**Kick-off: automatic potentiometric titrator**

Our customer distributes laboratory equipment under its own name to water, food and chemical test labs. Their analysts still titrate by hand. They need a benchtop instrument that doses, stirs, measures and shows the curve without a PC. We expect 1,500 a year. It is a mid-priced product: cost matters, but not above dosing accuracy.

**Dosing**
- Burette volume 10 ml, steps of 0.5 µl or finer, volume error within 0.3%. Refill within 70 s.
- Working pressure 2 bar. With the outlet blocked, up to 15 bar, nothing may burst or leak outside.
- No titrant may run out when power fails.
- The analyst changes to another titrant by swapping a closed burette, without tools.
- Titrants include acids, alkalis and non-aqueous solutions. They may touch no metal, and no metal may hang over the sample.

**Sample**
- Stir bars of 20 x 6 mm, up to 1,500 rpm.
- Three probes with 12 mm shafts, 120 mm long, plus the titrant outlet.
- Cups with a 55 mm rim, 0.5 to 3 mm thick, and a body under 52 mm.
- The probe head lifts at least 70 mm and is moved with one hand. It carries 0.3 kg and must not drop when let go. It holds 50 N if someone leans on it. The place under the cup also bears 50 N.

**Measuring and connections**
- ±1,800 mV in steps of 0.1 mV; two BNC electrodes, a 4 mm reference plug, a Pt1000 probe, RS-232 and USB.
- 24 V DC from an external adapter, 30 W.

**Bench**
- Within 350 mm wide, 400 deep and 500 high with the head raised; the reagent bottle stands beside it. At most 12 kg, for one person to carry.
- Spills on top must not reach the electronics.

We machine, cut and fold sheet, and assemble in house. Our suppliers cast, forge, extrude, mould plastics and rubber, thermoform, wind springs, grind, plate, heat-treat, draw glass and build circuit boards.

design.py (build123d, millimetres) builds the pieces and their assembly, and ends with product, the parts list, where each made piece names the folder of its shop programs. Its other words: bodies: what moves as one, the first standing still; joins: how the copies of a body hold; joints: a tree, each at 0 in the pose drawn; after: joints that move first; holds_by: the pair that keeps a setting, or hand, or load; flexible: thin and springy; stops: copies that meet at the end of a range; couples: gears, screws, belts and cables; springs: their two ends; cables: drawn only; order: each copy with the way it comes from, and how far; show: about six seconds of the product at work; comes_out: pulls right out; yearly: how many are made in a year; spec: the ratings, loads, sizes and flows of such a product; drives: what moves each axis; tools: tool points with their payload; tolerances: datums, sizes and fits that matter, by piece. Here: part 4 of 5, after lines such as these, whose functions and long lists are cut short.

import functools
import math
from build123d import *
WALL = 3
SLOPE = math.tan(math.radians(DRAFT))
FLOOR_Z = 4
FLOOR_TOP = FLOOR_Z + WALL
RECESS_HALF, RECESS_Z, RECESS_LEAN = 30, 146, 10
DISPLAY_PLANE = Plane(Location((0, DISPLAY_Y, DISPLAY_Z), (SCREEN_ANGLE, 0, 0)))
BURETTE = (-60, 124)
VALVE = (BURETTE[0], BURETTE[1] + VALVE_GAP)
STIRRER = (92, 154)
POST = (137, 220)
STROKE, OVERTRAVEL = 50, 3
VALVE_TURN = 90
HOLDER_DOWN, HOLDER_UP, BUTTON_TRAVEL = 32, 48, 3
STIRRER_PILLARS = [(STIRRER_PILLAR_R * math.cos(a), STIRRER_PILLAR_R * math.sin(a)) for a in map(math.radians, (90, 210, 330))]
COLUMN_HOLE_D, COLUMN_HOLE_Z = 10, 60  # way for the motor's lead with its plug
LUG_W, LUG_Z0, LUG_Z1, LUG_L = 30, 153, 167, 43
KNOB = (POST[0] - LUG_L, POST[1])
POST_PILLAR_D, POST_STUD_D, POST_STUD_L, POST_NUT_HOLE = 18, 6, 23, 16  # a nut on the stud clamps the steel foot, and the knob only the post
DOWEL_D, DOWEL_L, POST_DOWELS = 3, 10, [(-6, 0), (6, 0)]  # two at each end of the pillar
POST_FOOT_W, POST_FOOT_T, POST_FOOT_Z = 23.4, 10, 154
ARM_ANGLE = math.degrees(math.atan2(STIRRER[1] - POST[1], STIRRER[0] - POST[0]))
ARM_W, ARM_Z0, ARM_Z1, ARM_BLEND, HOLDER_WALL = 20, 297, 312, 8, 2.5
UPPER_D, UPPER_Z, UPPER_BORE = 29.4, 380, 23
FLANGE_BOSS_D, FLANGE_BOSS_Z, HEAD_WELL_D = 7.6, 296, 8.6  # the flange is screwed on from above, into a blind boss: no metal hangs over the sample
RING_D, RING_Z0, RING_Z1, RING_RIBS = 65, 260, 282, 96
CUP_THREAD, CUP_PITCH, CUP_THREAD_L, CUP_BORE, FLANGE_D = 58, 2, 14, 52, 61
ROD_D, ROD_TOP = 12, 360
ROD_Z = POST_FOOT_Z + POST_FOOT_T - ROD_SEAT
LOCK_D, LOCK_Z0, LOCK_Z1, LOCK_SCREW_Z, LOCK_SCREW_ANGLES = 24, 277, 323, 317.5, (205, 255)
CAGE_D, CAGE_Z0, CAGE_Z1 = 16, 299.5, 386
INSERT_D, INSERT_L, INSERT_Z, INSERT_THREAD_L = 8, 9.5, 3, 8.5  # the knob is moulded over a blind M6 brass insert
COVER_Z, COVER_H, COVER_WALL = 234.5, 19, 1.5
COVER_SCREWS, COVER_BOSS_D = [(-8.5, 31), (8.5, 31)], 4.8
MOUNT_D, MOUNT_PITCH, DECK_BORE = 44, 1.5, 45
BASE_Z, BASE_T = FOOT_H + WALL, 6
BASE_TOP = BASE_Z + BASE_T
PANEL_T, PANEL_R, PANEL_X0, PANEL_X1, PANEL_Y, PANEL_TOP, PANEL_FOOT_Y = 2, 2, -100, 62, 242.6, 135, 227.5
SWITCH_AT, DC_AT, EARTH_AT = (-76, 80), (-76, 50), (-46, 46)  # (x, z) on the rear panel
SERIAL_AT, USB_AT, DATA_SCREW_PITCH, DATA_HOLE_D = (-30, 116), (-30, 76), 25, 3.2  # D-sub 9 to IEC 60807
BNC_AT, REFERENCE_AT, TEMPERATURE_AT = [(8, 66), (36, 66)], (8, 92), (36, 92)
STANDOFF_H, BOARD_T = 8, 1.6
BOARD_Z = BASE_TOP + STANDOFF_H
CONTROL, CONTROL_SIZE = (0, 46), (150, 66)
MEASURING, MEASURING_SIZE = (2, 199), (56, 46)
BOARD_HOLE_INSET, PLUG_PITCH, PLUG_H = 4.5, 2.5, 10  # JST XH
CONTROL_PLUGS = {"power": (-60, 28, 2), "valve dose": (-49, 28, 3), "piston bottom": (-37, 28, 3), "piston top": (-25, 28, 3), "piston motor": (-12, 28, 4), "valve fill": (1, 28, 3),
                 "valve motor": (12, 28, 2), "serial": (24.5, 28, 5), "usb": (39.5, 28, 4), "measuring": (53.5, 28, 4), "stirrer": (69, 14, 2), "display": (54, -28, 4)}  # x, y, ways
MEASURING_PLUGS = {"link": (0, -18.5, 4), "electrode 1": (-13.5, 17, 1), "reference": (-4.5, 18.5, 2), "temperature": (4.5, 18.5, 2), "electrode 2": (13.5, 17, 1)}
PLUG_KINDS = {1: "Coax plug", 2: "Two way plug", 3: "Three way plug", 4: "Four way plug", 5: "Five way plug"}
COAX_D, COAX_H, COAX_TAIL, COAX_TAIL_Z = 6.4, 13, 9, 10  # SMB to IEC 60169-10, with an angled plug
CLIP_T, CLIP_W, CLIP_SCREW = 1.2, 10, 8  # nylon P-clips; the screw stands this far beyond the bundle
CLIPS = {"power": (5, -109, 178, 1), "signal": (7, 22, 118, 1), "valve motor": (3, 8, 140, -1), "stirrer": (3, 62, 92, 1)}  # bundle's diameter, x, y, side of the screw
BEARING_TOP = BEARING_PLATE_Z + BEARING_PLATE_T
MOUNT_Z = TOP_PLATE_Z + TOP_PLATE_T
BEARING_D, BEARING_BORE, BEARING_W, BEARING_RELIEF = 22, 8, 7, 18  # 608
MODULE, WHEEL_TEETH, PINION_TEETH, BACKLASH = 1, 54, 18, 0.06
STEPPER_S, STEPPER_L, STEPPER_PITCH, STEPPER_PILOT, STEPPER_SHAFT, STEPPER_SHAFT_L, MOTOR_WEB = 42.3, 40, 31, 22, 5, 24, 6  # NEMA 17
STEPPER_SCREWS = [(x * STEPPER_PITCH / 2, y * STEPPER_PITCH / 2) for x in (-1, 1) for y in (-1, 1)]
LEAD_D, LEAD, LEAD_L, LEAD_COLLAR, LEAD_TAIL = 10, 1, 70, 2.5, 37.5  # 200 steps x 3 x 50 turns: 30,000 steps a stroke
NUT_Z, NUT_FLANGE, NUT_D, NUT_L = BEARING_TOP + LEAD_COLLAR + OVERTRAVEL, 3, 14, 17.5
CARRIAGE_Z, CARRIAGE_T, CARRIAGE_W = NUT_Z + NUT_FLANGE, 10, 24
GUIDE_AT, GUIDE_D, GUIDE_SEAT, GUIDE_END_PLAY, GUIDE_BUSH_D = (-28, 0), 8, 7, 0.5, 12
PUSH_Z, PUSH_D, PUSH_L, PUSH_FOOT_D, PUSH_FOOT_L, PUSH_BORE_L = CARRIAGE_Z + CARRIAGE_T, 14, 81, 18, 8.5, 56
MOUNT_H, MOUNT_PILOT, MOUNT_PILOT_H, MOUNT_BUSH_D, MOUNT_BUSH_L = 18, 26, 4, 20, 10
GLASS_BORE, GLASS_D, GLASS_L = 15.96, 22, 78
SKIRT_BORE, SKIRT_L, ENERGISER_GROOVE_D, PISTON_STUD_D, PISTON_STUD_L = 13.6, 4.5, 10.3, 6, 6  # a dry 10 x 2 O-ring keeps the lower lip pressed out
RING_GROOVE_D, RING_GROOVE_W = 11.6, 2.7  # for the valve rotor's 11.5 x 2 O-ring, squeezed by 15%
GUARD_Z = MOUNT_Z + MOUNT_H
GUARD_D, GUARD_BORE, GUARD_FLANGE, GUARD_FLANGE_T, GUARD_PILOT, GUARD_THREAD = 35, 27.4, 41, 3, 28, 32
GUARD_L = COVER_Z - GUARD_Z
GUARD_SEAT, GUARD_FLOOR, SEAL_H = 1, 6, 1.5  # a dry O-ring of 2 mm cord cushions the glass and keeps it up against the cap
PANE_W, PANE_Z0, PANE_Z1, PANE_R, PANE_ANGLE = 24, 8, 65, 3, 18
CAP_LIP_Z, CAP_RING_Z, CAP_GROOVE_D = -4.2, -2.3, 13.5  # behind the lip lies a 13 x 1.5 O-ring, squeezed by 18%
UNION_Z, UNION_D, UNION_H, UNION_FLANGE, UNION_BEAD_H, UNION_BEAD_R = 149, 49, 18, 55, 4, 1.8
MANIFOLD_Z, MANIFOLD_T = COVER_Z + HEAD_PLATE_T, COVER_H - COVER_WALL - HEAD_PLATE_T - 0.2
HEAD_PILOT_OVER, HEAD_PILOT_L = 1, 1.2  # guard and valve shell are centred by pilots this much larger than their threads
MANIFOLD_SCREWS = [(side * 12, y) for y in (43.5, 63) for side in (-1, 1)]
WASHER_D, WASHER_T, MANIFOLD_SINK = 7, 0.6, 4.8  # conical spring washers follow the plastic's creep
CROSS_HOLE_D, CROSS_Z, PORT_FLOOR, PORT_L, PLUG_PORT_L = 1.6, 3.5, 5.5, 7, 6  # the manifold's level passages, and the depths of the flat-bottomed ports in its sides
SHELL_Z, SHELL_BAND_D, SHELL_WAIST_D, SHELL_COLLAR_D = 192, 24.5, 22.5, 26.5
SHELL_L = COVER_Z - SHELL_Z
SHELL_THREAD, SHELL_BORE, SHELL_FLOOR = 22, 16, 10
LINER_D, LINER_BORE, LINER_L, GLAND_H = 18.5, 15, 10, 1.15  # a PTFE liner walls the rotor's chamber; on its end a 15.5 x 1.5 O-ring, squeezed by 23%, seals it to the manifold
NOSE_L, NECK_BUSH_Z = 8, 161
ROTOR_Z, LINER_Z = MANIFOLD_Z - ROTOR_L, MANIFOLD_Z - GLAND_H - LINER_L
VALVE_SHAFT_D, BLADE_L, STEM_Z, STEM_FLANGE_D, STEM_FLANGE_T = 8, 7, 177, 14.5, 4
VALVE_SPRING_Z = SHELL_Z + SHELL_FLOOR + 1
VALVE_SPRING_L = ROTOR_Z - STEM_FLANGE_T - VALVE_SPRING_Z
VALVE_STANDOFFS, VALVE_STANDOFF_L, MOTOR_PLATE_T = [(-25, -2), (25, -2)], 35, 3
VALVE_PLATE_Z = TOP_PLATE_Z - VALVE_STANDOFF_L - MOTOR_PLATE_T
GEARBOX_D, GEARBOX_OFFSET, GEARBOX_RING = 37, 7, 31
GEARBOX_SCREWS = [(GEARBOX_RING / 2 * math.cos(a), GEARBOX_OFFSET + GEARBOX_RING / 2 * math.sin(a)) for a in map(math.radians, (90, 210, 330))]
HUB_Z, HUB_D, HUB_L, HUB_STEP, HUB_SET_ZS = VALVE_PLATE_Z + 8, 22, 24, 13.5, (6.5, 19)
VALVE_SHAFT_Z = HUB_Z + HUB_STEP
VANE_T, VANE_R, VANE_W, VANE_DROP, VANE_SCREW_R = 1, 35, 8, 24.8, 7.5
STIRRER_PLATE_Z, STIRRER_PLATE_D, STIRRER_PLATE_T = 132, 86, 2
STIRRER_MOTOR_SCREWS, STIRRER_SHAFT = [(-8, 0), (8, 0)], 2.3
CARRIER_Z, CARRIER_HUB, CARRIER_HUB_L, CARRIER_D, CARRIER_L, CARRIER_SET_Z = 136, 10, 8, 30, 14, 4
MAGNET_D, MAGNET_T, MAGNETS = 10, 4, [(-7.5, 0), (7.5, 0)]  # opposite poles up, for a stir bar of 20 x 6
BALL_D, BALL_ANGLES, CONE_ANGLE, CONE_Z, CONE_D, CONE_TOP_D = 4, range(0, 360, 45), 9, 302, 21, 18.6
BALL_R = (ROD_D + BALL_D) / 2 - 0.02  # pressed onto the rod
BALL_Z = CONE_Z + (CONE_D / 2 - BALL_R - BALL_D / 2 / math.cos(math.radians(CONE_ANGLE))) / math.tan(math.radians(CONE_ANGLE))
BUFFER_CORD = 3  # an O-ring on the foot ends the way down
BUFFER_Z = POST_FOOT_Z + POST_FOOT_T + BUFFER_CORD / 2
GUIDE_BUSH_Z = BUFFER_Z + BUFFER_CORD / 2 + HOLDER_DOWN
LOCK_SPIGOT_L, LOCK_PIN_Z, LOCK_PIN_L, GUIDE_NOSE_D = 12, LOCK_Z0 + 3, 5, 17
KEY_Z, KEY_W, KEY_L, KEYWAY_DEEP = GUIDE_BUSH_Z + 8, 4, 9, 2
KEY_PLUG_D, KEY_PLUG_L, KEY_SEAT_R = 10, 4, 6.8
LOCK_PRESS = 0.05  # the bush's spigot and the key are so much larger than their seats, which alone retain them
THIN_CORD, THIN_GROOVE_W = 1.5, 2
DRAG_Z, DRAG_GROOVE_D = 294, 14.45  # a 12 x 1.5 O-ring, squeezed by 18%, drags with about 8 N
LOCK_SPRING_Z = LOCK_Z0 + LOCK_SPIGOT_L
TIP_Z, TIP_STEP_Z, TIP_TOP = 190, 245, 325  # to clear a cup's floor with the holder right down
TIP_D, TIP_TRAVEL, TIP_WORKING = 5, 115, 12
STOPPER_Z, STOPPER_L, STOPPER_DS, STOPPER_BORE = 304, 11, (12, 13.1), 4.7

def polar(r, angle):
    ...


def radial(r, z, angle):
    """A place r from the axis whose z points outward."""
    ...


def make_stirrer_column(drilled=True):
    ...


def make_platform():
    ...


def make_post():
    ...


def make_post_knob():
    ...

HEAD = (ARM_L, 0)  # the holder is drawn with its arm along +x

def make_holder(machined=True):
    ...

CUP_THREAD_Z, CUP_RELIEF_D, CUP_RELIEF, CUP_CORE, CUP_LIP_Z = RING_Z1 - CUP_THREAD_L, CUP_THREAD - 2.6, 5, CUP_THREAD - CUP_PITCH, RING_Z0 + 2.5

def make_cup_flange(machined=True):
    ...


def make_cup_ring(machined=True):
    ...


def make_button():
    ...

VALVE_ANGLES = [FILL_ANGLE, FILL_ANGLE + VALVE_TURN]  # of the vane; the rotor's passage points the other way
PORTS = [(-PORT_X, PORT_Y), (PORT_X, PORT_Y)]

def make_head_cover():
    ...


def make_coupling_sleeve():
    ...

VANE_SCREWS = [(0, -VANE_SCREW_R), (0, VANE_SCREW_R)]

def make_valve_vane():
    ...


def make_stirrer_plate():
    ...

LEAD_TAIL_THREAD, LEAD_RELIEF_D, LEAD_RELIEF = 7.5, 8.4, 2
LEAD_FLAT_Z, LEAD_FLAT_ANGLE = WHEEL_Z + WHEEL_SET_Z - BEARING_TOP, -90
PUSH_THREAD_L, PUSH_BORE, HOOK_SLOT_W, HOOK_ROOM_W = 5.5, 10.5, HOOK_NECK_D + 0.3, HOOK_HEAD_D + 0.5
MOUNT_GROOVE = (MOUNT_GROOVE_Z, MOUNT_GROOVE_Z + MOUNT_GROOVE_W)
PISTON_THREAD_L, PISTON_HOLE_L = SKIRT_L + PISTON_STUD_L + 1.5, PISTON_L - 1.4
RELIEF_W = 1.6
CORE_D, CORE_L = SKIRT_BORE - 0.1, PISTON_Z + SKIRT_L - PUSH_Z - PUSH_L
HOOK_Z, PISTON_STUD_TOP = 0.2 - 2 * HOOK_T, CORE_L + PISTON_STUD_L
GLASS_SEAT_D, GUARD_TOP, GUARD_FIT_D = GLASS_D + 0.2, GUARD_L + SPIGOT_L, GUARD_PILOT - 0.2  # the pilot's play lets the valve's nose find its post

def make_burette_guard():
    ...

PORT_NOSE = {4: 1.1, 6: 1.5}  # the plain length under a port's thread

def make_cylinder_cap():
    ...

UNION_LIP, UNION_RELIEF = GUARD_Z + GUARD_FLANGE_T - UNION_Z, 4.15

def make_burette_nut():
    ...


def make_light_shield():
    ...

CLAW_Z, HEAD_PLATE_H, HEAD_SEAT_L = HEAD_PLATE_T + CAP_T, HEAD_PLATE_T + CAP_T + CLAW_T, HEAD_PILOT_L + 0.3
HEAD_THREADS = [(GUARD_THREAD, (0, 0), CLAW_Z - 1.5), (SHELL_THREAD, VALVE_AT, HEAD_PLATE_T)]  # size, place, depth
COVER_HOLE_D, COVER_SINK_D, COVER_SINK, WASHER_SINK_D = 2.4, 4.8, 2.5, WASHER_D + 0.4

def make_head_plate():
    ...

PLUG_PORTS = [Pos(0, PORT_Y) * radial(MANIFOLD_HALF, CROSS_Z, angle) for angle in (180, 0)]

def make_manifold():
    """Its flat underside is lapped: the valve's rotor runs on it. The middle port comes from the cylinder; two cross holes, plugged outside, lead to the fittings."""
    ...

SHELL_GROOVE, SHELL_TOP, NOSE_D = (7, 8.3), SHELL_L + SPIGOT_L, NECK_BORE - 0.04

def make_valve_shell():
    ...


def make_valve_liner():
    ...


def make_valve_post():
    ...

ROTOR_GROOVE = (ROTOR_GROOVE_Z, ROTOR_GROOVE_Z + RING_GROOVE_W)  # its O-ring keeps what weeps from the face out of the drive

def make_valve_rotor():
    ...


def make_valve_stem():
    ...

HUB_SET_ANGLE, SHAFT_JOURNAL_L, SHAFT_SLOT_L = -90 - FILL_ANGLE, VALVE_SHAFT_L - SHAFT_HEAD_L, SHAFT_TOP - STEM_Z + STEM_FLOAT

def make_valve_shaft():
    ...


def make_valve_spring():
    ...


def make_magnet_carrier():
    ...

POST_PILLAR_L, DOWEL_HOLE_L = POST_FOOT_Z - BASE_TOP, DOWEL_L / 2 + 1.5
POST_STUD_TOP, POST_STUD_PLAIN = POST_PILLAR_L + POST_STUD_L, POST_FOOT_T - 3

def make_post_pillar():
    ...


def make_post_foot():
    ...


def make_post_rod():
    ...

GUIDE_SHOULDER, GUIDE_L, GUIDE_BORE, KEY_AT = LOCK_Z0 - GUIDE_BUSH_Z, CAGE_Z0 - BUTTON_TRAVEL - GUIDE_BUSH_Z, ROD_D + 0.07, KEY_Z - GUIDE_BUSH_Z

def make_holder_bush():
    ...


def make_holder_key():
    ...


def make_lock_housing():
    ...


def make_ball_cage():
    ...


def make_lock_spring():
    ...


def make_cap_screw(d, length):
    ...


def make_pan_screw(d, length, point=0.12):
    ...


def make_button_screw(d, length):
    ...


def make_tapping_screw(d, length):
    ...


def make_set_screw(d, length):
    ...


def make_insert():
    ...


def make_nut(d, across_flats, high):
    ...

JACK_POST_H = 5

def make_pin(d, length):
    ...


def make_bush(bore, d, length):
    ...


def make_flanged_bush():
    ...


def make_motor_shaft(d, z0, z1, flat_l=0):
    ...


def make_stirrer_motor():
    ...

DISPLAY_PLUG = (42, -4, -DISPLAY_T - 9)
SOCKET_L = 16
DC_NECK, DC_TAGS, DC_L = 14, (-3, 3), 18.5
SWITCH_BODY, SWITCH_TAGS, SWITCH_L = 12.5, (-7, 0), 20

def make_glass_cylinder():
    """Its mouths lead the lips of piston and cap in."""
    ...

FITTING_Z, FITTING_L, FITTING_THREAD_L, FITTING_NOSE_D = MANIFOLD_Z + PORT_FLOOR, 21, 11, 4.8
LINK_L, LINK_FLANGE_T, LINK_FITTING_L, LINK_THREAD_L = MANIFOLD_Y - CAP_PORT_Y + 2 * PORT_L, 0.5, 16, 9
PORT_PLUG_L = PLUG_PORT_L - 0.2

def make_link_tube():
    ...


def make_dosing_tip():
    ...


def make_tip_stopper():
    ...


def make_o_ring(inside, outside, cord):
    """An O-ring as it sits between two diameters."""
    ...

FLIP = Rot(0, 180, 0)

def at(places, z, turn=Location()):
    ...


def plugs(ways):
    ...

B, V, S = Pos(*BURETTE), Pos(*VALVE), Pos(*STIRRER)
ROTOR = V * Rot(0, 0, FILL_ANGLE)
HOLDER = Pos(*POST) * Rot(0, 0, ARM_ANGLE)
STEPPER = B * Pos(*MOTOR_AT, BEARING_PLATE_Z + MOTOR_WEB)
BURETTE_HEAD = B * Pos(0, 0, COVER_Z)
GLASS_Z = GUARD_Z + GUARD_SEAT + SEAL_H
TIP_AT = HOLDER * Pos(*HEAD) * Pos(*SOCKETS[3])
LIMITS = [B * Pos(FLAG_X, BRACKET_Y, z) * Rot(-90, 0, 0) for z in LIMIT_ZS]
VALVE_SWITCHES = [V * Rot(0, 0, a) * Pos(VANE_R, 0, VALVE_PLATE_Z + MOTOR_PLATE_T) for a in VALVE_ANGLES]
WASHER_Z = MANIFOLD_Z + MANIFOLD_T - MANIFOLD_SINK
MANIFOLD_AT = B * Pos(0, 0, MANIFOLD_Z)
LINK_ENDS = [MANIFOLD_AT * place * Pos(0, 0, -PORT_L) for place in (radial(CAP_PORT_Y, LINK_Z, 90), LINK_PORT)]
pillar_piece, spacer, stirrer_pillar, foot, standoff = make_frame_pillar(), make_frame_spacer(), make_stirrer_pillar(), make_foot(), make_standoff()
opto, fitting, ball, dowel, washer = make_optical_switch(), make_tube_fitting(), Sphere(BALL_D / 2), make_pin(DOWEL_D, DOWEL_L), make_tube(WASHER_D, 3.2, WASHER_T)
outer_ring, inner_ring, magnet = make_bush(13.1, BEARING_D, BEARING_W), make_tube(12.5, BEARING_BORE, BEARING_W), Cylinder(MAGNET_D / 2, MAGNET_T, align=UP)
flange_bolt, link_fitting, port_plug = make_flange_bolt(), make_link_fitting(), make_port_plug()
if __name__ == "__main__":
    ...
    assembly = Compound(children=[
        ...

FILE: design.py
        *[ROTOR * radial(d / 2 + 5.5, HUB_Z + z, HUB_SET_ANGLE) * make_set_screw(4, 6) for d, z in zip((6, VALVE_SHAFT_D), HUB_SET_ZS)],  # Hub set screw
        ROTOR * Pos(0, 0, HUB_Z + HUB_L) * make_valve_vane(),  # Valve vane-1
        *[ROTOR * place * make_pan_screw(2.5, 6) for place in at(VANE_SCREWS, HUB_Z + HUB_L + VANE_T)],  # Vane screw
        ROTOR * Pos(0, 0, VALVE_SHAFT_Z) * make_valve_shaft(),  # Valve shaft-1
        V * Pos(0, 0, MOUNT_Z) * make_valve_post(),  # Valve post-1
        V * Pos(0, 0, NECK_BUSH_Z) * make_bush(VALVE_SHAFT_D, GUIDE_BUSH_D, CARRIAGE_T),  # Shaft bush-1
        V * Pos(0, 0, SHELL_Z + SHELL_FLOOR) * make_flanged_bush(),  # Valve bush-1
        V * Pos(0, 0, RECESS_Z) * make_coupling_sleeve(),  # Coupling sleeve-1
        B * Pos(0, 0, GUARD_Z) * Rot(0, 0, PANE_ANGLE) * make_burette_guard(),  # Burette guard-1
        B * Pos(0, 0, UNION_Z) * make_burette_nut(),  # Burette nut-1
        B * Pos(0, 0, GLASS_Z) * make_glass_cylinder(),  # Glass cylinder-1
        B * Pos(0, 0, GUARD_Z + GUARD_FLOOR) * make_light_shield(),  # Light shield-1
        B * Pos(0, 0, GLASS_Z - SEAL_H / 2) * make_o_ring(17, 21, 2),  # Glass cushion-1
        MANIFOLD_AT * make_cylinder_cap(),  # Cylinder cap-1
        MANIFOLD_AT * Pos(0, 0, CAP_RING_Z) * make_o_ring(CAP_GROOVE_D, GLASS_BORE, THIN_CORD),  # Cylinder seal-1
        BURETTE_HEAD * make_head_plate(),  # Head plate-1
        LINK_ENDS[0] * make_link_tube(),  # Link tube-1
        *[place * link_fitting for place in LINK_ENDS],  # Link fitting
        MANIFOLD_AT * make_manifold(),  # Manifold-1
        *[MANIFOLD_AT * place * Pos(0, 0, -PLUG_PORT_L) * port_plug for place in PLUG_PORTS],  # Port plug
        *[B * place * washer for place in at(MANIFOLD_SCREWS, WASHER_Z)],  # Manifold washer
        *[B * place * make_cap_screw(3, 12) for place in at(MANIFOLD_SCREWS, WASHER_Z + WASHER_T)],  # Manifold screw
        BURETTE_HEAD * make_head_cover(),  # Head cover-1
        *[B * place * make_tapping_screw(2.2, 9.5) for place in at(COVER_SCREWS, COVER_Z + COVER_SINK, FLIP)],  # Head cover screw
        *[B * place * fitting for place in at(PORTS, FITTING_Z)],  # Tube fitting
        V * Pos(0, 0, SHELL_Z) * make_valve_shell(),  # Valve shell-1
        V * Pos(0, 0, VALVE_SPRING_Z) * make_valve_spring(),  # Valve spring-1
        ROTOR * Pos(0, 0, STEM_Z) * make_valve_stem(),  # Valve stem-1
        V * Pos(0, 0, LINER_Z) * make_valve_liner(),  # Valve liner-1
        V * Pos(0, 0, MANIFOLD_Z - GLAND_H / 2) * make_o_ring(LINER_D - 2 * THIN_CORD, LINER_D, THIN_CORD),  # Chamber seal-1
        ROTOR * Pos(0, 0, ROTOR_Z) * make_valve_rotor(),  # Valve rotor-1
        ROTOR * Pos(0, 0, ROTOR_Z + sum(ROTOR_GROOVE) / 2) * make_o_ring(RING_GROOVE_D, LINER_BORE, 2),  # Rotor seal-1
        S * make_stirrer_column(),  # Stirrer column-1
        S * make_platform(),  # Platform-1
        *[S * place * stirrer_pillar for place in at(STIRRER_PILLARS, FLOOR_TOP + WALL)],  # Stirrer pillar
        *[S * place * make_button_screw(4, 16) for place in at(STIRRER_PILLARS, FLOOR_Z, FLIP)],  # Column screw
        S * Pos(0, 0, STIRRER_PLATE_Z) * make_stirrer_plate(),  # Stirrer plate-1
        *[S * place * make_pan_screw(4, 12) for place in at(STIRRER_PILLARS, STIRRER_PLATE_Z + STIRRER_PLATE_T)],  # Stirrer plate screw
        S * Pos(0, 0, STIRRER_PLATE_Z) * make_stirrer_motor(),  # Stirrer motor-1
        S * Pos(0, 0, STIRRER_PLATE_Z) * make_motor_shaft(STIRRER_SHAFT, -2.9, 12),  # Stirrer motor shaft-1
        *[S * place * make_pan_screw(2.5, 5) for place in at(STIRRER_MOTOR_SCREWS, STIRRER_PLATE_Z + STIRRER_PLATE_T)],  # Stirrer motor screw
        S * Pos(0, 0, CARRIER_Z) * make_magnet_carrier(),  # Magnet carrier-1
        S * radial(STIRRER_SHAFT / 2 + 4, CARRIER_Z + CARRIER_SET_Z, 90) * make_set_screw(3, 4),  # Carrier set screw-1
        *[S * place * magnet for place in at(MAGNETS, CARRIER_Z + CARRIER_L - MAGNET_T)],  # Magnet
        Pos(*KNOB, BASE_TOP) * make_post_pillar(),  # Post pillar-1
        Pos(*KNOB, BASE_Z) * FLIP * make_cap_screw(5, 16),  # Post pillar screw-1
        *[Pos(*KNOB) * place * dowel for z in (BASE_TOP, POST_FOOT_Z) for place in at(POST_DOWELS, z - DOWEL_L / 2)],  # Post dowel
        Pos(*POST, POST_FOOT_Z) * make_post_foot(),  # Post foot-1
        Pos(*KNOB, POST_FOOT_Z + POST_FOOT_T) * make_nut(POST_STUD_D, 10, 5.2),  # Foot nut-1
        Pos(*POST) * make_post(),  # Post-1
        Pos(*KNOB, LUG_Z1) * make_post_knob(),  # Post knob-1
        Pos(*KNOB, LUG_Z1 + INSERT_Z) * make_insert(),  # Knob insert-1
        HOLDER * Pos(0, 0, ROD_Z) * make_post_rod(),  # Post rod-1
        Pos(*POST, POST_FOOT_Z) * FLIP * make_cap_screw(6, 16),  # Post rod screw-1
        Pos(*POST, BUFFER_Z) * make_o_ring(ROD_D, ROD_D + 2 * BUFFER_CORD, BUFFER_CORD),  # Buffer ring-1
        HOLDER * make_holder(),  # Holder-1
        HOLDER * Pos(0, 0, GUIDE_BUSH_Z) * make_holder_bush(),  # Holder bush-1
        HOLDER * Pos(0, 0, DRAG_Z) * make_o_ring(ROD_D, DRAG_GROOVE_D, THIN_CORD),  # Drag ring-1
        HOLDER * radial(KEY_SEAT_R, KEY_Z, 0) * make_holder_key(),  # Holder key-1
        HOLDER * radial(LOCK_D / 2 - 0.2 - LOCK_PIN_L, LOCK_PIN_Z, 0) * make_pin(DOWEL_D, LOCK_PIN_L),  # Lock pin-1
        HOLDER * Pos(0, 0, LOCK_Z0) * make_lock_housing(),  # Lock housing-1
        *[HOLDER * radial(UPPER_D / 2 - SLOPE * (LOCK_SCREW_Z - ARM_Z1), LOCK_SCREW_Z, angle) * make_button_screw(3, 6) for angle in LOCK_SCREW_ANGLES],  # Lock screw
        HOLDER * Pos(0, 0, LOCK_SPRING_Z) * make_lock_spring(),  # Lock spring-1
        HOLDER * Pos(0, 0, CAGE_Z0) * make_ball_cage(),  # Ball cage-1
        *[HOLDER * radial(BALL_R, BALL_Z, angle) * ball for angle in BALL_ANGLES],  # Lock ball
        HOLDER * make_button(),  # Button-1
        HOLDER * Pos(*HEAD) * make_cup_flange(),  # Cup flange-1
        HOLDER * Pos(*HEAD, FLANGE_BOSS_Z + HOLDER_WALL) * make_tapping_screw(3.5, 13),  # Cup flange screw-1
        HOLDER * Pos(*HEAD) * make_cup_ring(),  # Cup ring-1
        TIP_AT * make_dosing_tip(),  # Dosing tip-1
        TIP_AT * Pos(0, 0, STOPPER_Z) * make_tip_stopper(),  # Tip stopper-1
    ])


# ---------------------------------------------------------------- the product

GREY, BLUE, ORANGE, STAINLESS, ZINC = "#d4d5d6 plastic", "#26487f plastic", "#f07c22 plastic", "stainless steel", "zinc steel"
ALLOY, FREE_STEEL, SHEET_STEEL = "aluminium 6061-T6", "free-cutting steel 11SMnPb30", "steel DC01"
OUT, IN, FORWARD, REARWARD = [0, 0, 1], [0, 0, -1], [0, -1, 0], [0, 1, 0]


def thread(male, d, pitch, z0, z1, x=0, y=0):
    return {"male": male, "d": d, "pitch": pitch, "from": [x, y, z0], "to": [x, y, z1]}


def made(name, material, finish, *threads):
    return {name: {"folder": name.lower().replace(" ", "_"), "material": material, "finish": finish, **({"threads": list(threads)} if threads else {})}}


def bought(name, what, material, finish, grams, *threads):
    return {name: {"bought": what, "material": material, "finish": finish, "grams": grams, **({"threads": list(threads)} if threads else {})}}


def standard(what, *names):
    return {name: {"bought": what} for name in names}


def screws(what, *names):
    return {name: {"bought": what, "material": "stainless steel A2", "finish": STAINLESS} for name in names}


def copies(name, last, first=1):
    return [f"{name}-{k}" for k in range(first, last + 1)]


def one(*names):
    return [f"{name}-1" for name in names]


def put(what, way=OUT, travel=20):
    return {"put": one(what) if isinstance(what, str) and what[0] != "@" else [what] if isinstance(what, str) else what, "from": way, "travel": travel}


def group(name, first, *steps):
    return {"group": name, "steps": [{"put": [first] if first[0] == "@" else one(first)}, *steps]}


def outward(angle):
    return [*polar(1, angle), 0]


def plug_top(name, board=CONTROL, table=CONTROL_PLUGS):
    return (board[0] + table[name][0], board[1] + table[name][1], BOARD_Z + BOARD_T + PLUG_H)


def tag(place, aside=0, length=SOCKET_L):
    return (place[0] + aside, PANEL_Y - length, place[1])


def clipped(name, aside, up):
    """A cable's way forward through a clip, off its middle."""
    d, x, y, _ = CLIPS[name]
    return [(x + aside, y + end * (CLIP_W / 2 + 1), BASE_TOP + CLIP_T + d / 2 + up, FORWARD) for end in (1, -1)]


def lead(d, finish, start, leaves, between, end, arrives=IN, last="frame"):
    """A cable from start to end through the points between; it leaves and arrives in the directions given."""
    points = [Vector(p[:3]) for p in (start, *between, end)]
    ways = [Vector(leaves), *(Vector(p[3]) if p[3:] else (b - a).normalized() + (c - b).normalized() for p, a, b, c in zip(between, points, points[1:], points[2:])), Vector(arrives)]
    bodies = ["frame"] * (len(points) - 1) + [last]
    return {"d": d, "finish": finish, "through": [[body, list(p), list(w.normalized())] for body, p, w in zip(bodies, points, ways)]}


def spot(place, *offset):
    return tuple((place * Pos(*offset)).position)


STEPPER_NAME, GEAR_MOTOR_NAME = "hybrid stepper 42 x 40, 1.8 degrees, 1.5 A, 0.42 N m, with lead socket", "geared DC motor 37 x 57, offset shaft, 24 V, 35 rpm, 0.7 N m"
STIRRER_NAME, DISPLAY_NAME = "small brushed DC motor 385, 24 V, 3000 rpm, 8 mN m", "7 inch touch display module, 1280 x 800, active area 149.8 x 93.6, serial, 5 V 2.5 W"
LINK_NAME = "PTFE tube 3 x 1.5, flanged at both ends, with two M6 fittings"
SOCKET_THREAD = lambda d, pitch: thread(True, d, pitch, 0, 4 - SOCKET_L)
PLUGS_ON = lambda first: [f"{name}-{k + 1}" for ways, name in PLUG_KINDS.items() for k, place in enumerate(plugs(ways)) if (place.position.Y < BURETTE[1]) == first]
PLUG_NAMES = lambda board: PLUGS_ON(board == "Control board-1")
BOARDS = one("Control board", "Measuring board")

product = {
    "name": "Automatic potentiometric titrator",
    "yearly": 1500,
    "pieces": {
        **made("Lower shell", "ABS", GREY), **made("Deck", "ABS", GREY), **made("Bezel", "ABS", GREY),
        **made("Stirrer column", "ABS", BLUE), **made("Platform", "PP", BLUE),
        **made("Post", "ABS", GREY), **made("Post knob", "ABS", BLUE), **made("Holder", "PP", GREY), **made("Button", "ABS", ORANGE),
        **made("Cup flange", "PP", GREY, thread(True, CUP_THREAD, CUP_PITCH, CUP_THREAD_Z, RING_Z1 - CUP_RELIEF)),
        **made("Cup ring", "PP", BLUE, thread(False, CUP_THREAD, CUP_PITCH, RING_Z1, CUP_THREAD_Z - 1)),
        **made("Head cover", "PP", ORANGE), **made("Coupling sleeve", "ABS", BLUE),
        **made("Base plate", "mild steel S235", ZINC), **made("Rear panel", SHEET_STEEL, ZINC), **made("Board shield", SHEET_STEEL, "tin"),
        **made("Display clamp", SHEET_STEEL, ZINC), **made("Display gasket", "foam", "black foam"), **made("Deck gasket", "foam", "black foam"), **made("Switch bracket", SHEET_STEEL, ZINC),
        **made("Valve vane", "stainless steel 304", STAINLESS), **made("Valve motor plate", "stainless steel 304", STAINLESS), **made("Stirrer plate", SHEET_STEEL, ZINC), **made("Bearing retainer", SHEET_STEEL, ZINC),
        **made("Control board", "FR4", "green"), **made("Measuring board", "FR4", "green"),
        **made("Bearing plate", ALLOY, "aluminium"), **made("Top plate", "mild steel S235", ZINC), **made("Carriage", ALLOY, "aluminium"),
        **made("Frame pillar", FREE_STEEL, ZINC), **made("Frame spacer", FREE_STEEL, ZINC), **made("Stirrer pillar", FREE_STEEL, ZINC),
        **made("Post pillar", FREE_STEEL, ZINC, thread(True, POST_STUD_D, 1, POST_STUD_TOP, POST_PILLAR_L + POST_STUD_PLAIN)),
        **made("Lead screw", "stainless steel 303", STAINLESS, thread(True, LEAD_D, LEAD, LEAD_L, LEAD_COLLAR + LEAD_RELIEF), thread(True, BEARING_BORE, 1, -LEAD_TAIL, LEAD_TAIL_THREAD - LEAD_TAIL)),
        **made("Lead nut", "phosphor bronze", "bronze", thread(False, LEAD_D, LEAD, 0, NUT_L), thread(True, NUT_D, 1, NUT_L, NUT_FLANGE + CARRIAGE_T - 2)),
        **made("Push rod", "stainless steel 303", STAINLESS, thread(False, NUT_D, 1, 0, PUSH_THREAD_L)),
        **made("Piston rod", "stainless steel 303", STAINLESS, thread(True, PISTON_STUD_D, 1, PISTON_STUD_TOP, CORE_L + RELIEF_W)),
        **made("Gear wheel", "brass C360", "brass"), **made("Pinion", "stainless steel 303", STAINLESS),
        **made("Burette mount", "stainless steel 303", STAINLESS, thread(True, MOUNT_D, MOUNT_PITCH, MOUNT_H, MOUNT_GROOVE[1])),
        **made("Piston", "PTFE", "white plastic", thread(False, PISTON_STUD_D, 1, SKIRT_L, PISTON_THREAD_L)), **made("Cylinder cap", "PTFE", "white plastic"),
        **made("Burette guard", "stainless steel 304", STAINLESS, thread(True, GUARD_THREAD, 1, GUARD_TOP, GUARD_L + HEAD_PILOT_L + RELIEF_W)),
        **made("Burette nut", "stainless steel 304", STAINLESS, thread(False, MOUNT_D, MOUNT_PITCH, 0, UNION_LIP - UNION_RELIEF)),
        **made("Light shield", "acrylic", "#a00c24 plastic"),
        **made("Head plate", "stainless steel 304", STAINLESS, *[thread(False, d, 1, HEAD_SEAT_L, deep, *place) for d, place, deep in HEAD_THREADS]),
        **made("Manifold", "PTFE", "white plastic"),
        **made("Valve liner", "PTFE", "white plastic"), **made("Valve post", "stainless steel 303", STAINLESS),
        **made("Valve shell", "stainless steel 304", STAINLESS, thread(True, SHELL_THREAD, 1, SHELL_TOP, SHELL_L + HEAD_PILOT_L + RELIEF_W)),
        **made("Valve rotor", "PTFE", "white plastic"), **made("Valve stem", "stainless steel 303", STAINLESS), **made("Valve spring", "stainless steel 304", STAINLESS),
        **made("Valve shaft", "stainless steel 303", STAINLESS), **made("Valve hub", ALLOY, "aluminium"), **made("Magnet carrier", ALLOY, "aluminium"),
        **made("Post foot", "mild steel S235", ZINC), **made("Post rod", "hardened shaft steel", "chrome"),  # the shafting is bought ground and chromed
        **made("Holder bush", "phosphor bronze", "nickel"), **made("Holder key", "stainless steel 303", STAINLESS), **made("Lock housing", "bearing steel 100Cr6", "blackened steel"),
        **made("Ball cage", ALLOY, "aluminium"), **made("Lock spring", "stainless steel 304", STAINLESS),
        **bought("Piston motor", STEPPER_NAME, "die-cast aluminium", "aluminium", 53, *[thread(False, 3, 0.5, 0, -4.5, *place) for place in STEPPER_SCREWS]),
        **bought("Piston motor stator", STEPPER_NAME, "laminated steel", "black paint", 223), **bought("Piston motor shaft", STEPPER_NAME, "stainless steel 303", "ground steel", 4),
        **bought("Valve motor", GEAR_MOTOR_NAME, "steel", ZINC, 163, *[thread(False, 3, 0.5, 0, -3, *place) for place in GEARBOX_SCREWS]), **bought("Valve motor shaft", GEAR_MOTOR_NAME, "steel", "steel", 7),
        **bought("Stirrer motor", STIRRER_NAME, "steel", ZINC, 70, *[thread(False, 2.5, 0.45, 0, -3, *place) for place in STIRRER_MOTOR_SCREWS]), **bought("Stirrer motor shaft", STIRRER_NAME, "steel", "steel", 0.5),
        **bought("Touch display", DISPLAY_NAME, "glass", "#17181c plastic", 190), **bought("Display board", DISPLAY_NAME, "FR4", "green", 45),
        **bought("Optical switch", "slotted optical switch, 5 mm slot, 5 V, three leads", "PC", "black plastic", 3),
        **bought("Glass cylinder", "precision bore glass tube 22 x 15.96 x 78, ends ground, both mouths chamfered", "glass", "clear", 31),
        **bought("Tube fitting", "flanged tube fitting M6, for 3 mm tube", "PTFE", "white plastic", 1, thread(True, 6, 1, PORT_NOSE[6] + 0.2, FITTING_THREAD_L)),
        **bought("Link tube", LINK_NAME, "PTFE", "white plastic", 0.5), **bought("Link fitting", LINK_NAME, "PTFE", "white plastic", 0.9, thread(True, 6, 1, PORT_NOSE[6] + 0.2, LINK_THREAD_L)),
        **bought("Port plug", "flat-bottom port plug M4, PCTFE, hexagon socket", "PTFE", "white plastic", 0.12, thread(True, 4, 0.7, PORT_NOSE[4] + 0.2, PORT_PLUG_L)),
        **bought("Platform seal", "self-adhesive closed-cell EPDM foam tape 4 x 3, 245 long", "foam", "black foam", 0.4),
        **bought("Chassis bolt", "hex flange bolt M5 x 10, class 8.8, zinc plated, DIN 6921", "steel, class 8.8", ZINC, 4.2, thread(True, 5, 0.8, -1.6, -10)),
        **bought("Dosing tip", "anti-diffusion dosing tip, 5 mm shank, 135 long", "PTFE", "white plastic", 3.5),
        **bought("Tip stopper", "silicone stopper 12 x 13 x 11, one hole", "silicone", "white rubber", 1.3),
        **bought("Manifold washer", "conical spring washer DIN 6796 M3, 3.2 x 7 x 0.6", "stainless spring steel 301", STAINLESS, 0.14),
        **bought("Guide rod", "hardened and ground linear shaft 8 x 88", "hardened steel", "ground steel", 34),
        **{name: bought(name, "sintered bronze bush 8 x 12 x 10", "sintered bronze", "bronze", 4.2)[name] for name in ("Carriage bush", "Shaft bush")},
        **bought("Mount bush", "sintered bronze bush 14 x 20 x 10", "sintered bronze", "bronze", 10.6),
        **bought("Valve bush", "flanged plain bush 8 x 10 x 10, flange 15, plastic", "filled pa6 with solid lubricant", "dark grey plastic", 0.55),
        **bought("Foot", "rubber foot 20 x 10, screw hole M4, 9 kg", "rubber", "black rubber", 3.4),
        **bought("Board standoff", "hexagon standoff M3 x 8, male-female, 5.5 across flats, brass", "brass", "brass", 1.8, thread(True, 3, 0.5, 0, -6), thread(False, 3, 0.5, STANDOFF_H, 2)),
        **bought("Jack post", "D-sub jack post M3, male-female", "brass", "nickel", 0.9, thread(True, 3, 0.5, 0, -6), thread(False, 3, 0.5, JACK_POST_H, 1)),
        **{name: {**bought(name, f"nylon P-clip {d} mm, 10 wide, M4, black", "PA6", "black plastic", 0.6)[name], "flexible": True}
           for name, d in (("Motor lead clip", 3), ("Power lead clip", 5), ("Signal lead clip", 7))},
        **bought("Valve standoff", "hexagon standoff M4 x 35, female-female, 7 across flats, brass", "brass", "brass", 9, thread(False, 4, 0.7, 0, 12), thread(False, 4, 0.7, VALVE_STANDOFF_L, VALVE_STANDOFF_L - 12)),
        **bought("Two way plug", "JST XH header and plug, 2 ways, 3 A", "PA6", "white plastic", 0.5), **bought("Three way plug", "JST XH header and plug, 3 ways, 3 A", "PA6", "white plastic", 0.7),
        **bought("Four way plug", "JST XH header and plug, 4 ways, 3 A", "PA6", "white plastic", 0.9), **bought("Five way plug", "JST XH header and plug, 5 ways, 3 A", "PA6", "white plastic", 1.1),
        **bought("Coax plug", "SMB board jack and angled crimp plug, PTFE insulation, for RG178", "brass", "brass", 3),
        **bought("Power switch", "snap-in on/off switch, single pole, 6 A", "PA6", "black plastic", 4),
        **bought("DC socket", "power inlet jack, M12 bush, 24 V 5 A", "PA6-GF30", "black plastic", 2.6, thread(True, 12, 1, 0, -DC_NECK)),
        **bought("Temperature socket", "round 2-pin socket for a Pt1000 probe, M12 bush", "brass", "nickel", 7, SOCKET_THREAD(12, 1)),
        **bought("Socket nut", "panel nut M12 x 1", "brass", "nickel", 1.5, thread(False, 12, 1, 0, 3)),
        **bought("Electrode socket", "BNC panel socket, PTFE insulation, shell isolated, 3/8-32", "brass", "nickel", 8, SOCKET_THREAD(9.5, 0.8)),
        **bought("Electrode socket nut", "panel nut 3/8-32", "brass", "nickel", 1.4, thread(False, 9.5, 0.8, 0, 2.5)),
        **bought("Reference post", "binding post 4 mm, insulated, M6 bush", "PA6", "black plastic", 7, SOCKET_THREAD(6, 1)),
        **bought("Earth post", "earth terminal 4 mm, M6 stud", "brass", "nickel", 9, SOCKET_THREAD(6, 1)),
        **bought("Serial socket", "D-sub socket, 9 pins, RS-232", "steel", "nickel", 7), **bought("USB socket", "USB-B panel socket", "PBT-GF30", "black plastic", 7),
        **standard("BEARING 608", "Bearing outer ring", "Bearing inner ring"), **standard("ISO4035 M8x1", "Lock nut"), **standard("ISO4035 M6", "Post nut"), **standard("ISO4032 M3", "Data socket nut"),
        **standard("MAGNET 10x4", "Magnet"), **standard("BALL 4", "Lock ball"), **standard("ISO2338 3x16", "Flag pin"), **standard("ISO2338 3x10", "Post dowel"), **standard("ISO2338 3x5", "Lock pin"),
        **standard("ISO4032 M6", "Foot nut"), **bought("Knob insert", "knurled blind mould-in insert M6, 8 x 9.5", "brass", "brass", 2, thread(False, POST_STUD_D, 1, 0, INSERT_THREAD_L)),
        **{name: {"bought": f"ORING {size}", "material": f"rubber {compound}"} for name, size, compound in (
            ("Glass cushion", "17x2", "FFKM"), ("Cylinder seal", "13x1.5", "FFKM"), ("Piston ring", "10x2", "FFKM"), ("Rotor seal", "11.5x2", "FFKM"), ("Chamber seal", "15.5x1.5", "FFKM"),
            ("Wiper ring", "14x1.5", "FFKM"), ("Mount seal", "40x2.5", "EPDM"), ("Drag ring", "12x1.5", "NBR"), ("Buffer ring", "12x3", "NBR"))},
        **screws("ISO7045 M3x6", "Board screw", "Shield screw", "Panel screw", "Socket screw", "Switch screw", "Valve motor screw"), **screws("ISO7380 M3x6", "Lock screw"),
        **screws("ISO7045 M3x8", "Retainer screw", "Bracket screw"), **screws("ISO7045 M2.5x6", "Vane screw"), **screws("ISO7045 M2.5x5", "Stirrer motor screw"),
        **screws("ISO7045 M4x12", "Foot screw", "Stirrer plate screw"), **screws("ISO7045 M4x8", "Clip screw"), **screws("ISO7380 M4x16", "Column screw"),
        **screws("ISO4762 M5x50", "Frame bolt"), **screws("ISO4762 M5x16", "Top plate screw", "Post pillar screw"), **screws("ISO4762 M6x16", "Post rod screw"),
        **screws("ISO4762 M4x16", "Mount screw"), **screws("ISO4762 M4x12", "Standoff screw"), **screws("ISO4762 M3x10", "Piston motor screw"), **screws("ISO4762 M3x12", "Manifold screw"),
        **screws("ISO4026 M4x6", "Wheel set screw", "Hub set screw"), **screws("ISO4026 M3x4", "Pinion set screw", "Carrier set screw"),
        **screws("TAPPING 3.5x13", "Cover screw", "Cup flange screw"), **screws("TAPPING 2.9x9.5", "Display screw"), **screws("TAPPING 2.2x9.5", "Head cover screw"),
    },
    "bodies": {
        "frame": one("Lower shell", "Base plate"),
        "piston": one("Lead nut", "Carriage", "Carriage bush", "Flag pin", "Push rod", "Piston rod", "Piston ring", "Piston"),
        "lead screw": one("Lead screw", "Gear wheel", "Wheel set screw", "Lock nut") + copies("Bearing inner ring", 2),
        "piston rotor": one("Piston motor shaft", "Pinion", "Pinion set screw"),
        "valve": one("Valve motor shaft", "Valve hub", "Valve vane", "Valve shaft", "Valve stem", "Valve rotor", "Rotor seal") + copies("Hub set screw", 2) + copies("Vane screw", 2),
        "stirrer": one("Stirrer motor shaft", "Magnet carrier", "Carrier set screw") + copies("Magnet", 2),
        "holder": one("Holder", "Holder bush", "Holder key", "Drag ring", "Lock pin", "Lock housing", "Lock spring", "Cup flange", "Cup flange screw", "Cup ring", "Tip stopper") + copies("Lock screw", 2),
        "tip": one("Dosing tip"),
        "button": one("Ball cage", "Button") + copies("Lock ball", len(BALL_ANGLES)),
    },
    "tolerances": {"Holder bush": {"features": [{"at": [0, (CONE_D + LOCK_PRESS) / 2, GUIDE_SHOULDER + LOCK_SPIGOT_L / 2], "size": "h7"}]}},

    # Lead screw and gears run in lithium grease; the drag ring has a film of silicone grease, and the post rod no other
    "joins": [
        ["Platform-1", "Stirrer column-1", "snap"], ["Power switch-1", "Rear panel-1", "snap"], ["Post knob-1", "Knob insert-1", "overmould"],
        ["Button-1", "Ball cage-1", "glue"], ["Coupling sleeve-1", "Deck-1", "glue"],
        ["Display gasket-1", "Bezel-1", "glue"], ["Touch display-1", "Display gasket-1", "glue"], ["Deck gasket-1", "Bezel-1", "glue"], ["Platform seal-1", "Deck-1", "glue"],  # self-adhesive foam
        *[[*one(a, b), "press"] for a, b in (("Holder key", "Holder bush"), ("Lock pin", "Holder bush"), ("Lock housing", "Holder bush"), ("Tip stopper", "Holder"),
                                             ("Flag pin", "Carriage"), ("Carriage bush", "Carriage"), ("Mount bush", "Burette mount"), ("Valve post", "Top plate"), ("Shaft bush", "Valve post"),
                                             ("Valve bush", "Valve shell"), ("Valve liner", "Valve shell"))],
        *[[copy, "Bearing plate-1", "press"] for copy in copies("Frame pillar", 4) + copies("Frame spacer", 4)],
        *[[dowel, "Post pillar-1", "press"] for dowel in copies("Post dowel", 4)],
        *[[magnet, "Magnet carrier-1", "glue"] for magnet in copies("Magnet", 2)],
        *[[plug, board, "solder"] for board in BOARDS for plug in PLUG_NAMES(board)],  # only the header is soldered; its plug pulls out
    ],
    "joints": [
        {"name": "piston", "type": "slide", "on": "frame", "moves": "piston", "at": [*BURETTE, PUSH_Z], "axis": OUT, "range": [-OVERTRAVEL, STROKE + OVERTRAVEL]},
        {"name": "lead screw", "type": "hinge", "on": "frame", "moves": "lead screw", "at": [*BURETTE, BEARING_TOP], "axis": OUT},
        {"name": "piston rotor", "type": "hinge", "on": "frame", "moves": "piston rotor", "at": list(STEPPER.position), "axis": OUT},
        {"name": "valve", "type": "hinge", "on": "frame", "moves": "valve", "at": [*VALVE, MOUNT_Z], "axis": OUT, "range": [0, VALVE_TURN]},
        {"name": "stirrer", "type": "hinge", "on": "frame", "moves": "stirrer", "at": [*STIRRER, STIRRER_PLATE_Z], "axis": OUT},
        {"name": "holder", "type": "slide", "on": "frame", "moves": "holder", "at": [*POST, KEY_Z], "axis": OUT, "range": [-HOLDER_DOWN, HOLDER_UP], "after": {"button": -BUTTON_TRAVEL},
         "holds_by": one("Drag ring", "Post rod")},  # the ring bears the holder's weight, and the balls lock it against a load; only lowering needs the button
        {"name": "tip", "type": "slide", "on": "holder", "moves": "tip", "at": spot(TIP_AT, 0, 0, STOPPER_Z), "axis": OUT, "range": [0, TIP_TRAVEL], "comes_out": True, "holds_by": one("Tip stopper", "Dosing tip")},
        {"name": "button", "type": "slide", "on": "holder", "moves": "button", "at": [*POST, LOCK_Z1], "axis": OUT, "range": [-BUTTON_TRAVEL, 0]},
    ],
    "stops": [
        {"joint": "piston", "at": -OVERTRAVEL, "between": one("Lead nut", "Lead screw")}, {"joint": "piston", "at": STROKE + OVERTRAVEL, "between": one("Push rod", "Mount bush")},
        {"joint": "holder", "at": -HOLDER_DOWN, "between": one("Holder bush", "Buffer ring")}, {"joint": "holder", "at": HOLDER_UP, "between": one("Holder key", "Post rod")},
        {"joint": "button", "at": -BUTTON_TRAVEL, "between": one("Ball cage", "Holder bush")}, {"joint": "button", "at": 0, "between": one("Lock ball", "Lock housing")},
    ],
    "couples": [
        {"follows": "lead screw", "drive": "piston", "ratio": -360 / LEAD, "between": one("Lead screw", "Lead nut")},
        {"follows": "piston rotor", "drive": "lead screw", "ratio": -WHEEL_TEETH / PINION_TEETH, "between": one("Pinion", "Gear wheel")},
    ],
    "springs": [
        {"copy": "Valve spring-1", "from": ["frame", [*VALVE, VALVE_SPRING_Z]], "to": ["valve", [*VALVE, VALVE_SPRING_Z + VALVE_SPRING_L]]},
        {"copy": "Lock spring-1", "from": ["holder", [*POST, LOCK_SPRING_Z]], "to": ["button", [*POST, CAGE_Z0]]},
    ],
    # Piston: the driver is set to the motor's 1.5 A, for 0.18 N m while running; times 3 x 0.95, into a 1 mm lead at 11% (a dry thread) gives 350 N, at 15% 480 N.
    # The speeds are those that the controller sets: a stroke in 55 s, a valve change in 1.5 s, 1,500 rpm.
    "drives": [
        {"joint": "piston", "by": one("Piston motor stator", "Piston motor shaft"), "rated": 340, "peak": 700, "speed": 0.91},
        {"joint": "valve", "by": one("Valve motor", "Valve motor shaft"), "rated": 0.7, "peak": 2, "speed": 60},
        {"joint": "stirrer", "by": one("Stirrer motor", "Stirrer motor shaft"), "rated": 0.008, "peak": 0.03, "speed": 9000},
    ],
    "tools": [{"on": "Cup ring-1", "at": [*STIRRER, RING_Z0], "payload_kg": 0.3}],  # cup, sample, stir bar and electrodes, which are not drawn
    # +24 V, 2.5 A: external adapter > DC socket > power switch > "power" plug > 2 A fuse and reverse diode.
    #   Piston motor, 1.5 A a phase: DRV8825 chopper, "piston motor" plug. Valve motor, 1 A stalled: DRV8871 bridge, "valve motor" plug.
    #   Stirrer motor, 0.3 A: MOSFET with flywheel diode, "stirrer" plug. No brakes, fan or stop button: the screen and the power switch stop the drives.
    # +5 V, 1 A: LM2596 on the control board. Touch display, 0.5 A, "display" plug; four optical switches, 20 mA each, to four inputs by their own plugs;
    #   measuring board, 50 mA, "measuring" plug. Behind an isolator for power and bus it takes the reference post, the temperature socket and the two electrode sockets;
    #   these have PTFE coaxial leads whose screens are driven guards, and their shells are wired to the reference post.
    # +3.3 V, 0.1 A: AMS1117. Controller, memory, RS-232 driver ("serial" plug) and USB ("usb" plug). A wire ties 0 V to the earth post, on chassis and shield.
    "cables": [
        lead(3, "#e6e8ec plastic", spot(B, *PORTS[1], FITTING_Z + FITTING_L), OUT,
             [(-46, 181, 312), (-28, 183, 345), (6, 183, 347), (27, 182, 322), (8, 178, 297), (-28, 174, 300), (-40, 172, 330), (-10, 171, 372), (54, 168, 395), (80, 164, 367)],
             spot(TIP_AT, 0, 0, TIP_TOP), last="tip"),
        lead(3, "#e6e8ec plastic", spot(B, *PORTS[0], FITTING_Z + FITTING_L), OUT,
             [(-62, 179, 290), (-48, 180, 314), (-61, 183, 331), (-83, 186, 302), (-74, 190, 273), (-54, 193, 280), (-50, 195, 312), (-72, 193, 335), (-108, 185, 328), (-124, 183, 295),
              (-116, 188, 248), (-88, 205, 212), (-45, 222, 192)], (0, 230, 184), [1, 0, -0.1]),  # goes into the reagent bottle, which stands loose on the bench
        lead(2, "red plastic", tag(DC_AT, DC_TAGS[1], DC_L), FORWARD, [(-73.5, 213, 58), (-75.5, 212, 72)], tag(SWITCH_AT, SWITCH_TAGS[1], SWITCH_L), REARWARD),
        lead(2, "red plastic", tag(SWITCH_AT, SWITCH_TAGS[0], SWITCH_L), FORWARD, [(-92, 210, 66), (-104, 203, 36), *clipped("power", 1.05, -0.95), (-108, 120, 22), (-106, 92, 32), (-96, 78, 48), (-76, 76, 56), (-63, 75, 50)],
             plug_top("power")),
        lead(2, "black plastic", tag(DC_AT, DC_TAGS[0], DC_L), FORWARD, [(-88, 214, 42), (-108, 204, 27), *clipped("power", -1.05, -0.95), (-111, 120, 22), (-108, 92, 29), (-97, 75, 44), (-76, 73, 52), (-63, 73, 48)],
             plug_top("power")),
        lead(1.5, "green plastic", tag(DC_AT, DC_TAGS[0], DC_L), FORWARD, [(-72, 215, 43), (-54, 217, 43)], tag(EARTH_AT), REARWARD),
        lead(3, "black plastic", spot(STEPPER, 0, -STEPPER_S / 2 - 3, STEPPER_L - 5), FORWARD, [(-26, 86, 79), (-16, 75, 60)], plug_top("piston motor")),
        lead(2.5, "grey plastic", spot(LIMITS[0], 6.5, 0, 8.5), [1, 0, 0], [(-55, 99, 71), (-48, 83, 68), (-38, 74.5, 52)], plug_top("piston bottom")),
        lead(2.5, "grey plastic", spot(LIMITS[1], 6.5, 0, 8.5), [1, 0, 0], [(-53, 98, 119), (-40, 81, 95), (-27, 74.5, 58)], plug_top("piston top")),
        lead(2.5, "grey plastic", spot(VALVE_SWITCHES[0], 6.5, 0, 8.5), outward(VALVE_ANGLES[0]),
             [(-14, 212, 104), (6, 185, 88), (20, 152, 44), *clipped("signal", 0, 2.2), (18, 96, 36), (8, 82, 54), (2, 76, 51)], plug_top("valve fill")),
        lead(2.5, "grey plastic", spot(VALVE_SWITCHES[1], 6.5, 0, 8.5), outward(VALVE_ANGLES[1]),
             [(-104, 212, 98), (-112, 208, 70), (-111, 202, 38), *clipped("power", 0, 1.2), (-109.5, 120, 26), (-110, 92, 38), (-99, 77.5, 55), (-72, 77, 64), (-52, 75, 54)], plug_top("valve dose")),
        *[lead(1.5, colour, (VALVE[0] + x, VALVE[1] + GEARBOX_OFFSET, VALVE_PLATE_Z - 63.3), IN,
               [(VALVE[0] + x + 5, 180, z), (-36, 169 + aside, z), (-4 + aside, 167 + aside, z), *clipped("valve motor", aside, 0), (9 + aside, 104, 27), (11 + aside, 86, 47), (12 + aside, 77, 48)], plug_top("valve motor"))
          for x, z, aside, colour in ((-11, 22, -0.75, "red plastic"), (11, 25, 0.75, "black plastic"))],
        *[lead(1.5, colour, (STIRRER[0] + x, STIRRER[1], STIRRER_PLATE_Z - 42.8), IN,
               [(STIRRER[0] + x - 10, STIRRER[1] + side, 68), (52, STIRRER[1] + side, COLUMN_HOLE_Z), (39, STIRRER[1] + side, COLUMN_HOLE_Z), (33 - side, 142, 54), (44 - side, 118, 36), (58 - side, 107, 24),
                *clipped("stirrer", -side, 0), (65 - side, 81, 29), (68 - side, 75, 46), (69 - side, 64, 48)], plug_top("stirrer"))
          for x, side, colour in ((-9, -0.75, "red plastic"), (9, 0.75, "black plastic"))],
        lead(3, "grey plastic", tag(SERIAL_AT), FORWARD, [(-12, 205, 114), (10, 176, 84), (18, 150, 38), *clipped("signal", -1.55, 0), (21, 95, 30), (24, 84, 52), (24.5, 76, 53)], plug_top("serial")),
        lead(3, "black plastic", tag(USB_AT), FORWARD, [(-18, 203, 74), (16, 172, 64), (24, 148, 36), *clipped("signal", 1.55, 0), (27, 95, 30), (35.5, 84, 52), (39, 76, 53)], plug_top("usb")),
        lead(2.5, "grey plastic", plug_top("link", MEASURING, MEASURING_PLUGS), OUT, [(4, 173, 46), (14, 160, 34), (21, 144, 22.5), *clipped("signal", 0, -2.2), (28, 99, 22.5), (44, 88, 34), (51, 82, 49), (53, 76, 49)],
             plug_top("measuring")),
        lead(3, "grey plastic", spot(DISPLAY_PLANE.location, *DISPLAY_PLUG), list(-DISPLAY_PLANE.z_dir), [(28, 4, 64), (-10, 8, 60), (-28, 22, 59), (-10, 36, 58), (36, 25, 57)],
             plug_top("display")),  # a service loop: it is plugged in with the bezel lifted off
        *[lead(1.8, "white plastic", tag(place), FORWARD, [(place[0], 221, place[1] - 5), (place[0] + way, 227, 58), (plug_top(name, MEASURING, MEASURING_PLUGS)[0] + 2, 224, 47)], plug_top(name, MEASURING, MEASURING_PLUGS))
          for place, name, way in ((REFERENCE_AT, "reference", -10), (TEMPERATURE_AT, "temperature", -22))],
        *[lead(1.8, "brown plastic", tag(place), FORWARD, [(place[0] - 6, 220, 64), (place[0] - 13, 226, 60), (plug.position.X + 2, 235, 48)], spot(plug, 0, COAX_TAIL, COAX_TAIL_Z), FORWARD)
          for place, plug in zip(BNC_AT, plugs(1))],
        *[lead(1, "blue plastic", tag(place, 3.5, SOCKET_L - 4), FORWARD, [(place[0] + 4, 222, 72), (REFERENCE_AT[0] + 4, 221, 86)], tag(REFERENCE_AT), REARWARD) for place in BNC_AT],
    ],
    "order": [
        group("carriage", "Carriage", put("Carriage bush"), put("Flag pin", FORWARD), put("Lead nut", IN, 25), put("Push rod")),
        group("limits", "Switch bracket", put(copies("Optical switch", 2), REARWARD), put(copies("Switch screw", 4), REARWARD)),
        group("piston drive", "Bearing plate",
              *[put([f"Bearing outer ring-{k}", f"Bearing inner ring-{k}"]) for k in (1, 2)], put("Bearing retainer"), put(copies("Retainer screw", 2)), put("Lead screw", OUT, 45),
              put(one("Piston motor", "Piston motor stator", "Piston motor shaft"), OUT, 40), put(copies("Piston motor screw", 4), IN),
              put("Pinion", IN), put("Pinion set screw", outward(90 + 180 / PINION_TEETH), 8), put("Gear wheel", IN, 30), put("Wheel set screw", outward(LEAD_FLAT_ANGLE), 8), put("Lock nut", IN),
              put("Guide rod"), put("@carriage", OUT, 85), put("@limits", FORWARD, 35), put(copies("Bracket screw", 2)),
              put(copies("Frame spacer", 4), IN), put(copies("Frame pillar", 4), OUT, 80)),
        group("valve drive", "Valve motor plate", put(one("Valve motor", "Valve motor shaft"), IN, 30), put(copies("Valve motor screw", 3)),
              put(copies("Optical switch", 4, 3)), put(copies("Switch screw", 8, 5)), put("Valve hub"), put(["Hub set screw-1"], FORWARD, 10), put("Valve vane", OUT, 30), put(copies("Vane screw", 2)),
              put(copies("Valve standoff", 2)), put(copies("Standoff screw", 2), IN)),
        group("mount", "Burette mount", put("Wiper ring", IN), put("Mount bush", IN), put("Mount seal", IN)),
        group("frame top", "Top plate", put("@mount"), put(copies("Mount screw", 3), IN), put("Valve post"), put("Shaft bush", OUT, 35), put("Valve shaft", OUT, 80), put("@valve drive", IN, 65),
              put(copies("Standoff screw", 4, 3)), put(["Hub set screw-2"], FORWARD, 10)),  # the shaft centres the drive by its hub; only then are the four standoff screws tightened
        group("pillar", "Post pillar", put(copies("Post dowel", 2), IN), put(copies("Post dowel", 4, 3), OUT, 30)),
        group("rear", "Rear panel", put(one("Power switch", "DC socket", "Temperature socket", "Reference post", "Earth post", "Serial socket", "USB socket") + copies("Electrode socket", 2), REARWARD),
              put(copies("Socket nut", 2) + copies("Electrode socket nut", 2) + copies("Post nut", 2), FORWARD), put(copies("Jack post", 2) + copies("Socket screw", 2), REARWARD),
              put(copies("Data socket nut", 4), FORWARD)),
        *[group(board[:-2].lower(), board[:-2], put(PLUG_NAMES(board))) for board in BOARDS],
        group("chassis", "Base plate", put(copies("Board standoff", 8)), put("@control board"), put("@measuring board"), put(copies("Board screw", 8)),
              put("Board shield", OUT, 40), put(copies("Shield screw", 2)), put("@rear", REARWARD, 40), put(copies("Panel screw", 3), OUT, 20),
              put(copies("Motor lead clip", 2) + one("Power lead clip", "Signal lead clip")), put(copies("Clip screw", len(CLIPS))),
              put("@piston drive", OUT, 120), put(copies("Frame bolt", 4), IN, 60),
              put("@frame top", OUT, 160), put(copies("Top plate screw", 4)), put("@pillar", OUT, 140), put("Post pillar screw", IN)),
        group("stirrer", "Stirrer plate", put(one("Stirrer motor", "Stirrer motor shaft"), IN), put(copies("Stirrer motor screw", 2)), put("Magnet carrier"), put("Carrier set screw", REARWARD, 8),
              put(copies("Magnet", 2)), put(copies("Stirrer pillar", 3), IN), put(copies("Stirrer plate screw", 3))),
        group("screen", "Bezel", put("Display gasket", IN, 40), put(one("Touch display", "Display board"), IN, 60), put("Display clamp", IN, 50), put(copies("Display screw", 4), IN), put("Deck gasket")),
        group("piston", "Piston rod", put("Piston ring"), put("Piston")),
        group("barrel", "Glass cylinder", put("@piston", IN, 25)),
        group("cylinder", "Burette guard", put("Burette nut", OUT, 100), put("Glass cushion", OUT, 85), put("Light shield", OUT, 85), put("@barrel", OUT, 95)),
        group("rotor", "Valve rotor", put("Rotor seal")),
        group("valve", "Valve shell", put("Valve bush", OUT, 55), put("Valve spring", OUT, 45), put("Valve stem", OUT, 70), put("Valve liner"), put("@rotor"), put("Chamber seal")),
        group("cap", "Cylinder cap", put("Cylinder seal", IN)),
        group("manifold", "Manifold", put(["Port plug-1"], [-1, 0, 0], 10), put(["Port plug-2"], [1, 0, 0], 10)),
        group("burette", "Head plate", put("@cap", IN), put(one("Link tube") + copies("Link fitting", 2), REARWARD, 70), put("@manifold", REARWARD, 35),
              put(copies("Manifold washer", len(MANIFOLD_SCREWS))), put(copies("Manifold screw", len(MANIFOLD_SCREWS))),
              put("Head cover", OUT, 25), put(copies("Head cover screw", 2), IN), put("@cylinder", IN), put("@valve", IN), put(copies("Tube fitting", 2), OUT, 25)),
        group("holder", "Holder bush", put("Drag ring"), put("Lock pin", outward(ARM_ANGLE), 10), put("Post rod", IN, 170), put("Holder key", outward(ARM_ANGLE), 12), put("Lock spring", OUT, 80),
              put("Ball cage", OUT, 70), *[put([f"Lock ball-{k + 1}"], outward(ARM_ANGLE + a), 8) for k, a in enumerate(BALL_ANGLES)], put("Lock housing", OUT, 115),
              put("Holder", OUT, 130), *[put([f"Lock screw-{k + 1}"], outward(ARM_ANGLE + a), 10) for k, a in enumerate(LOCK_SCREW_ANGLES)],
              put("Button", OUT, 20), put("Cup flange", IN, 30), put("Cup flange screw", OUT, 45), put("Cup ring", IN, 25), put("Buffer ring", IN)),
        group("post", "Post", put("Post foot", IN, 80), put("@holder", OUT, 120), put("Post rod screw", IN, 90)),
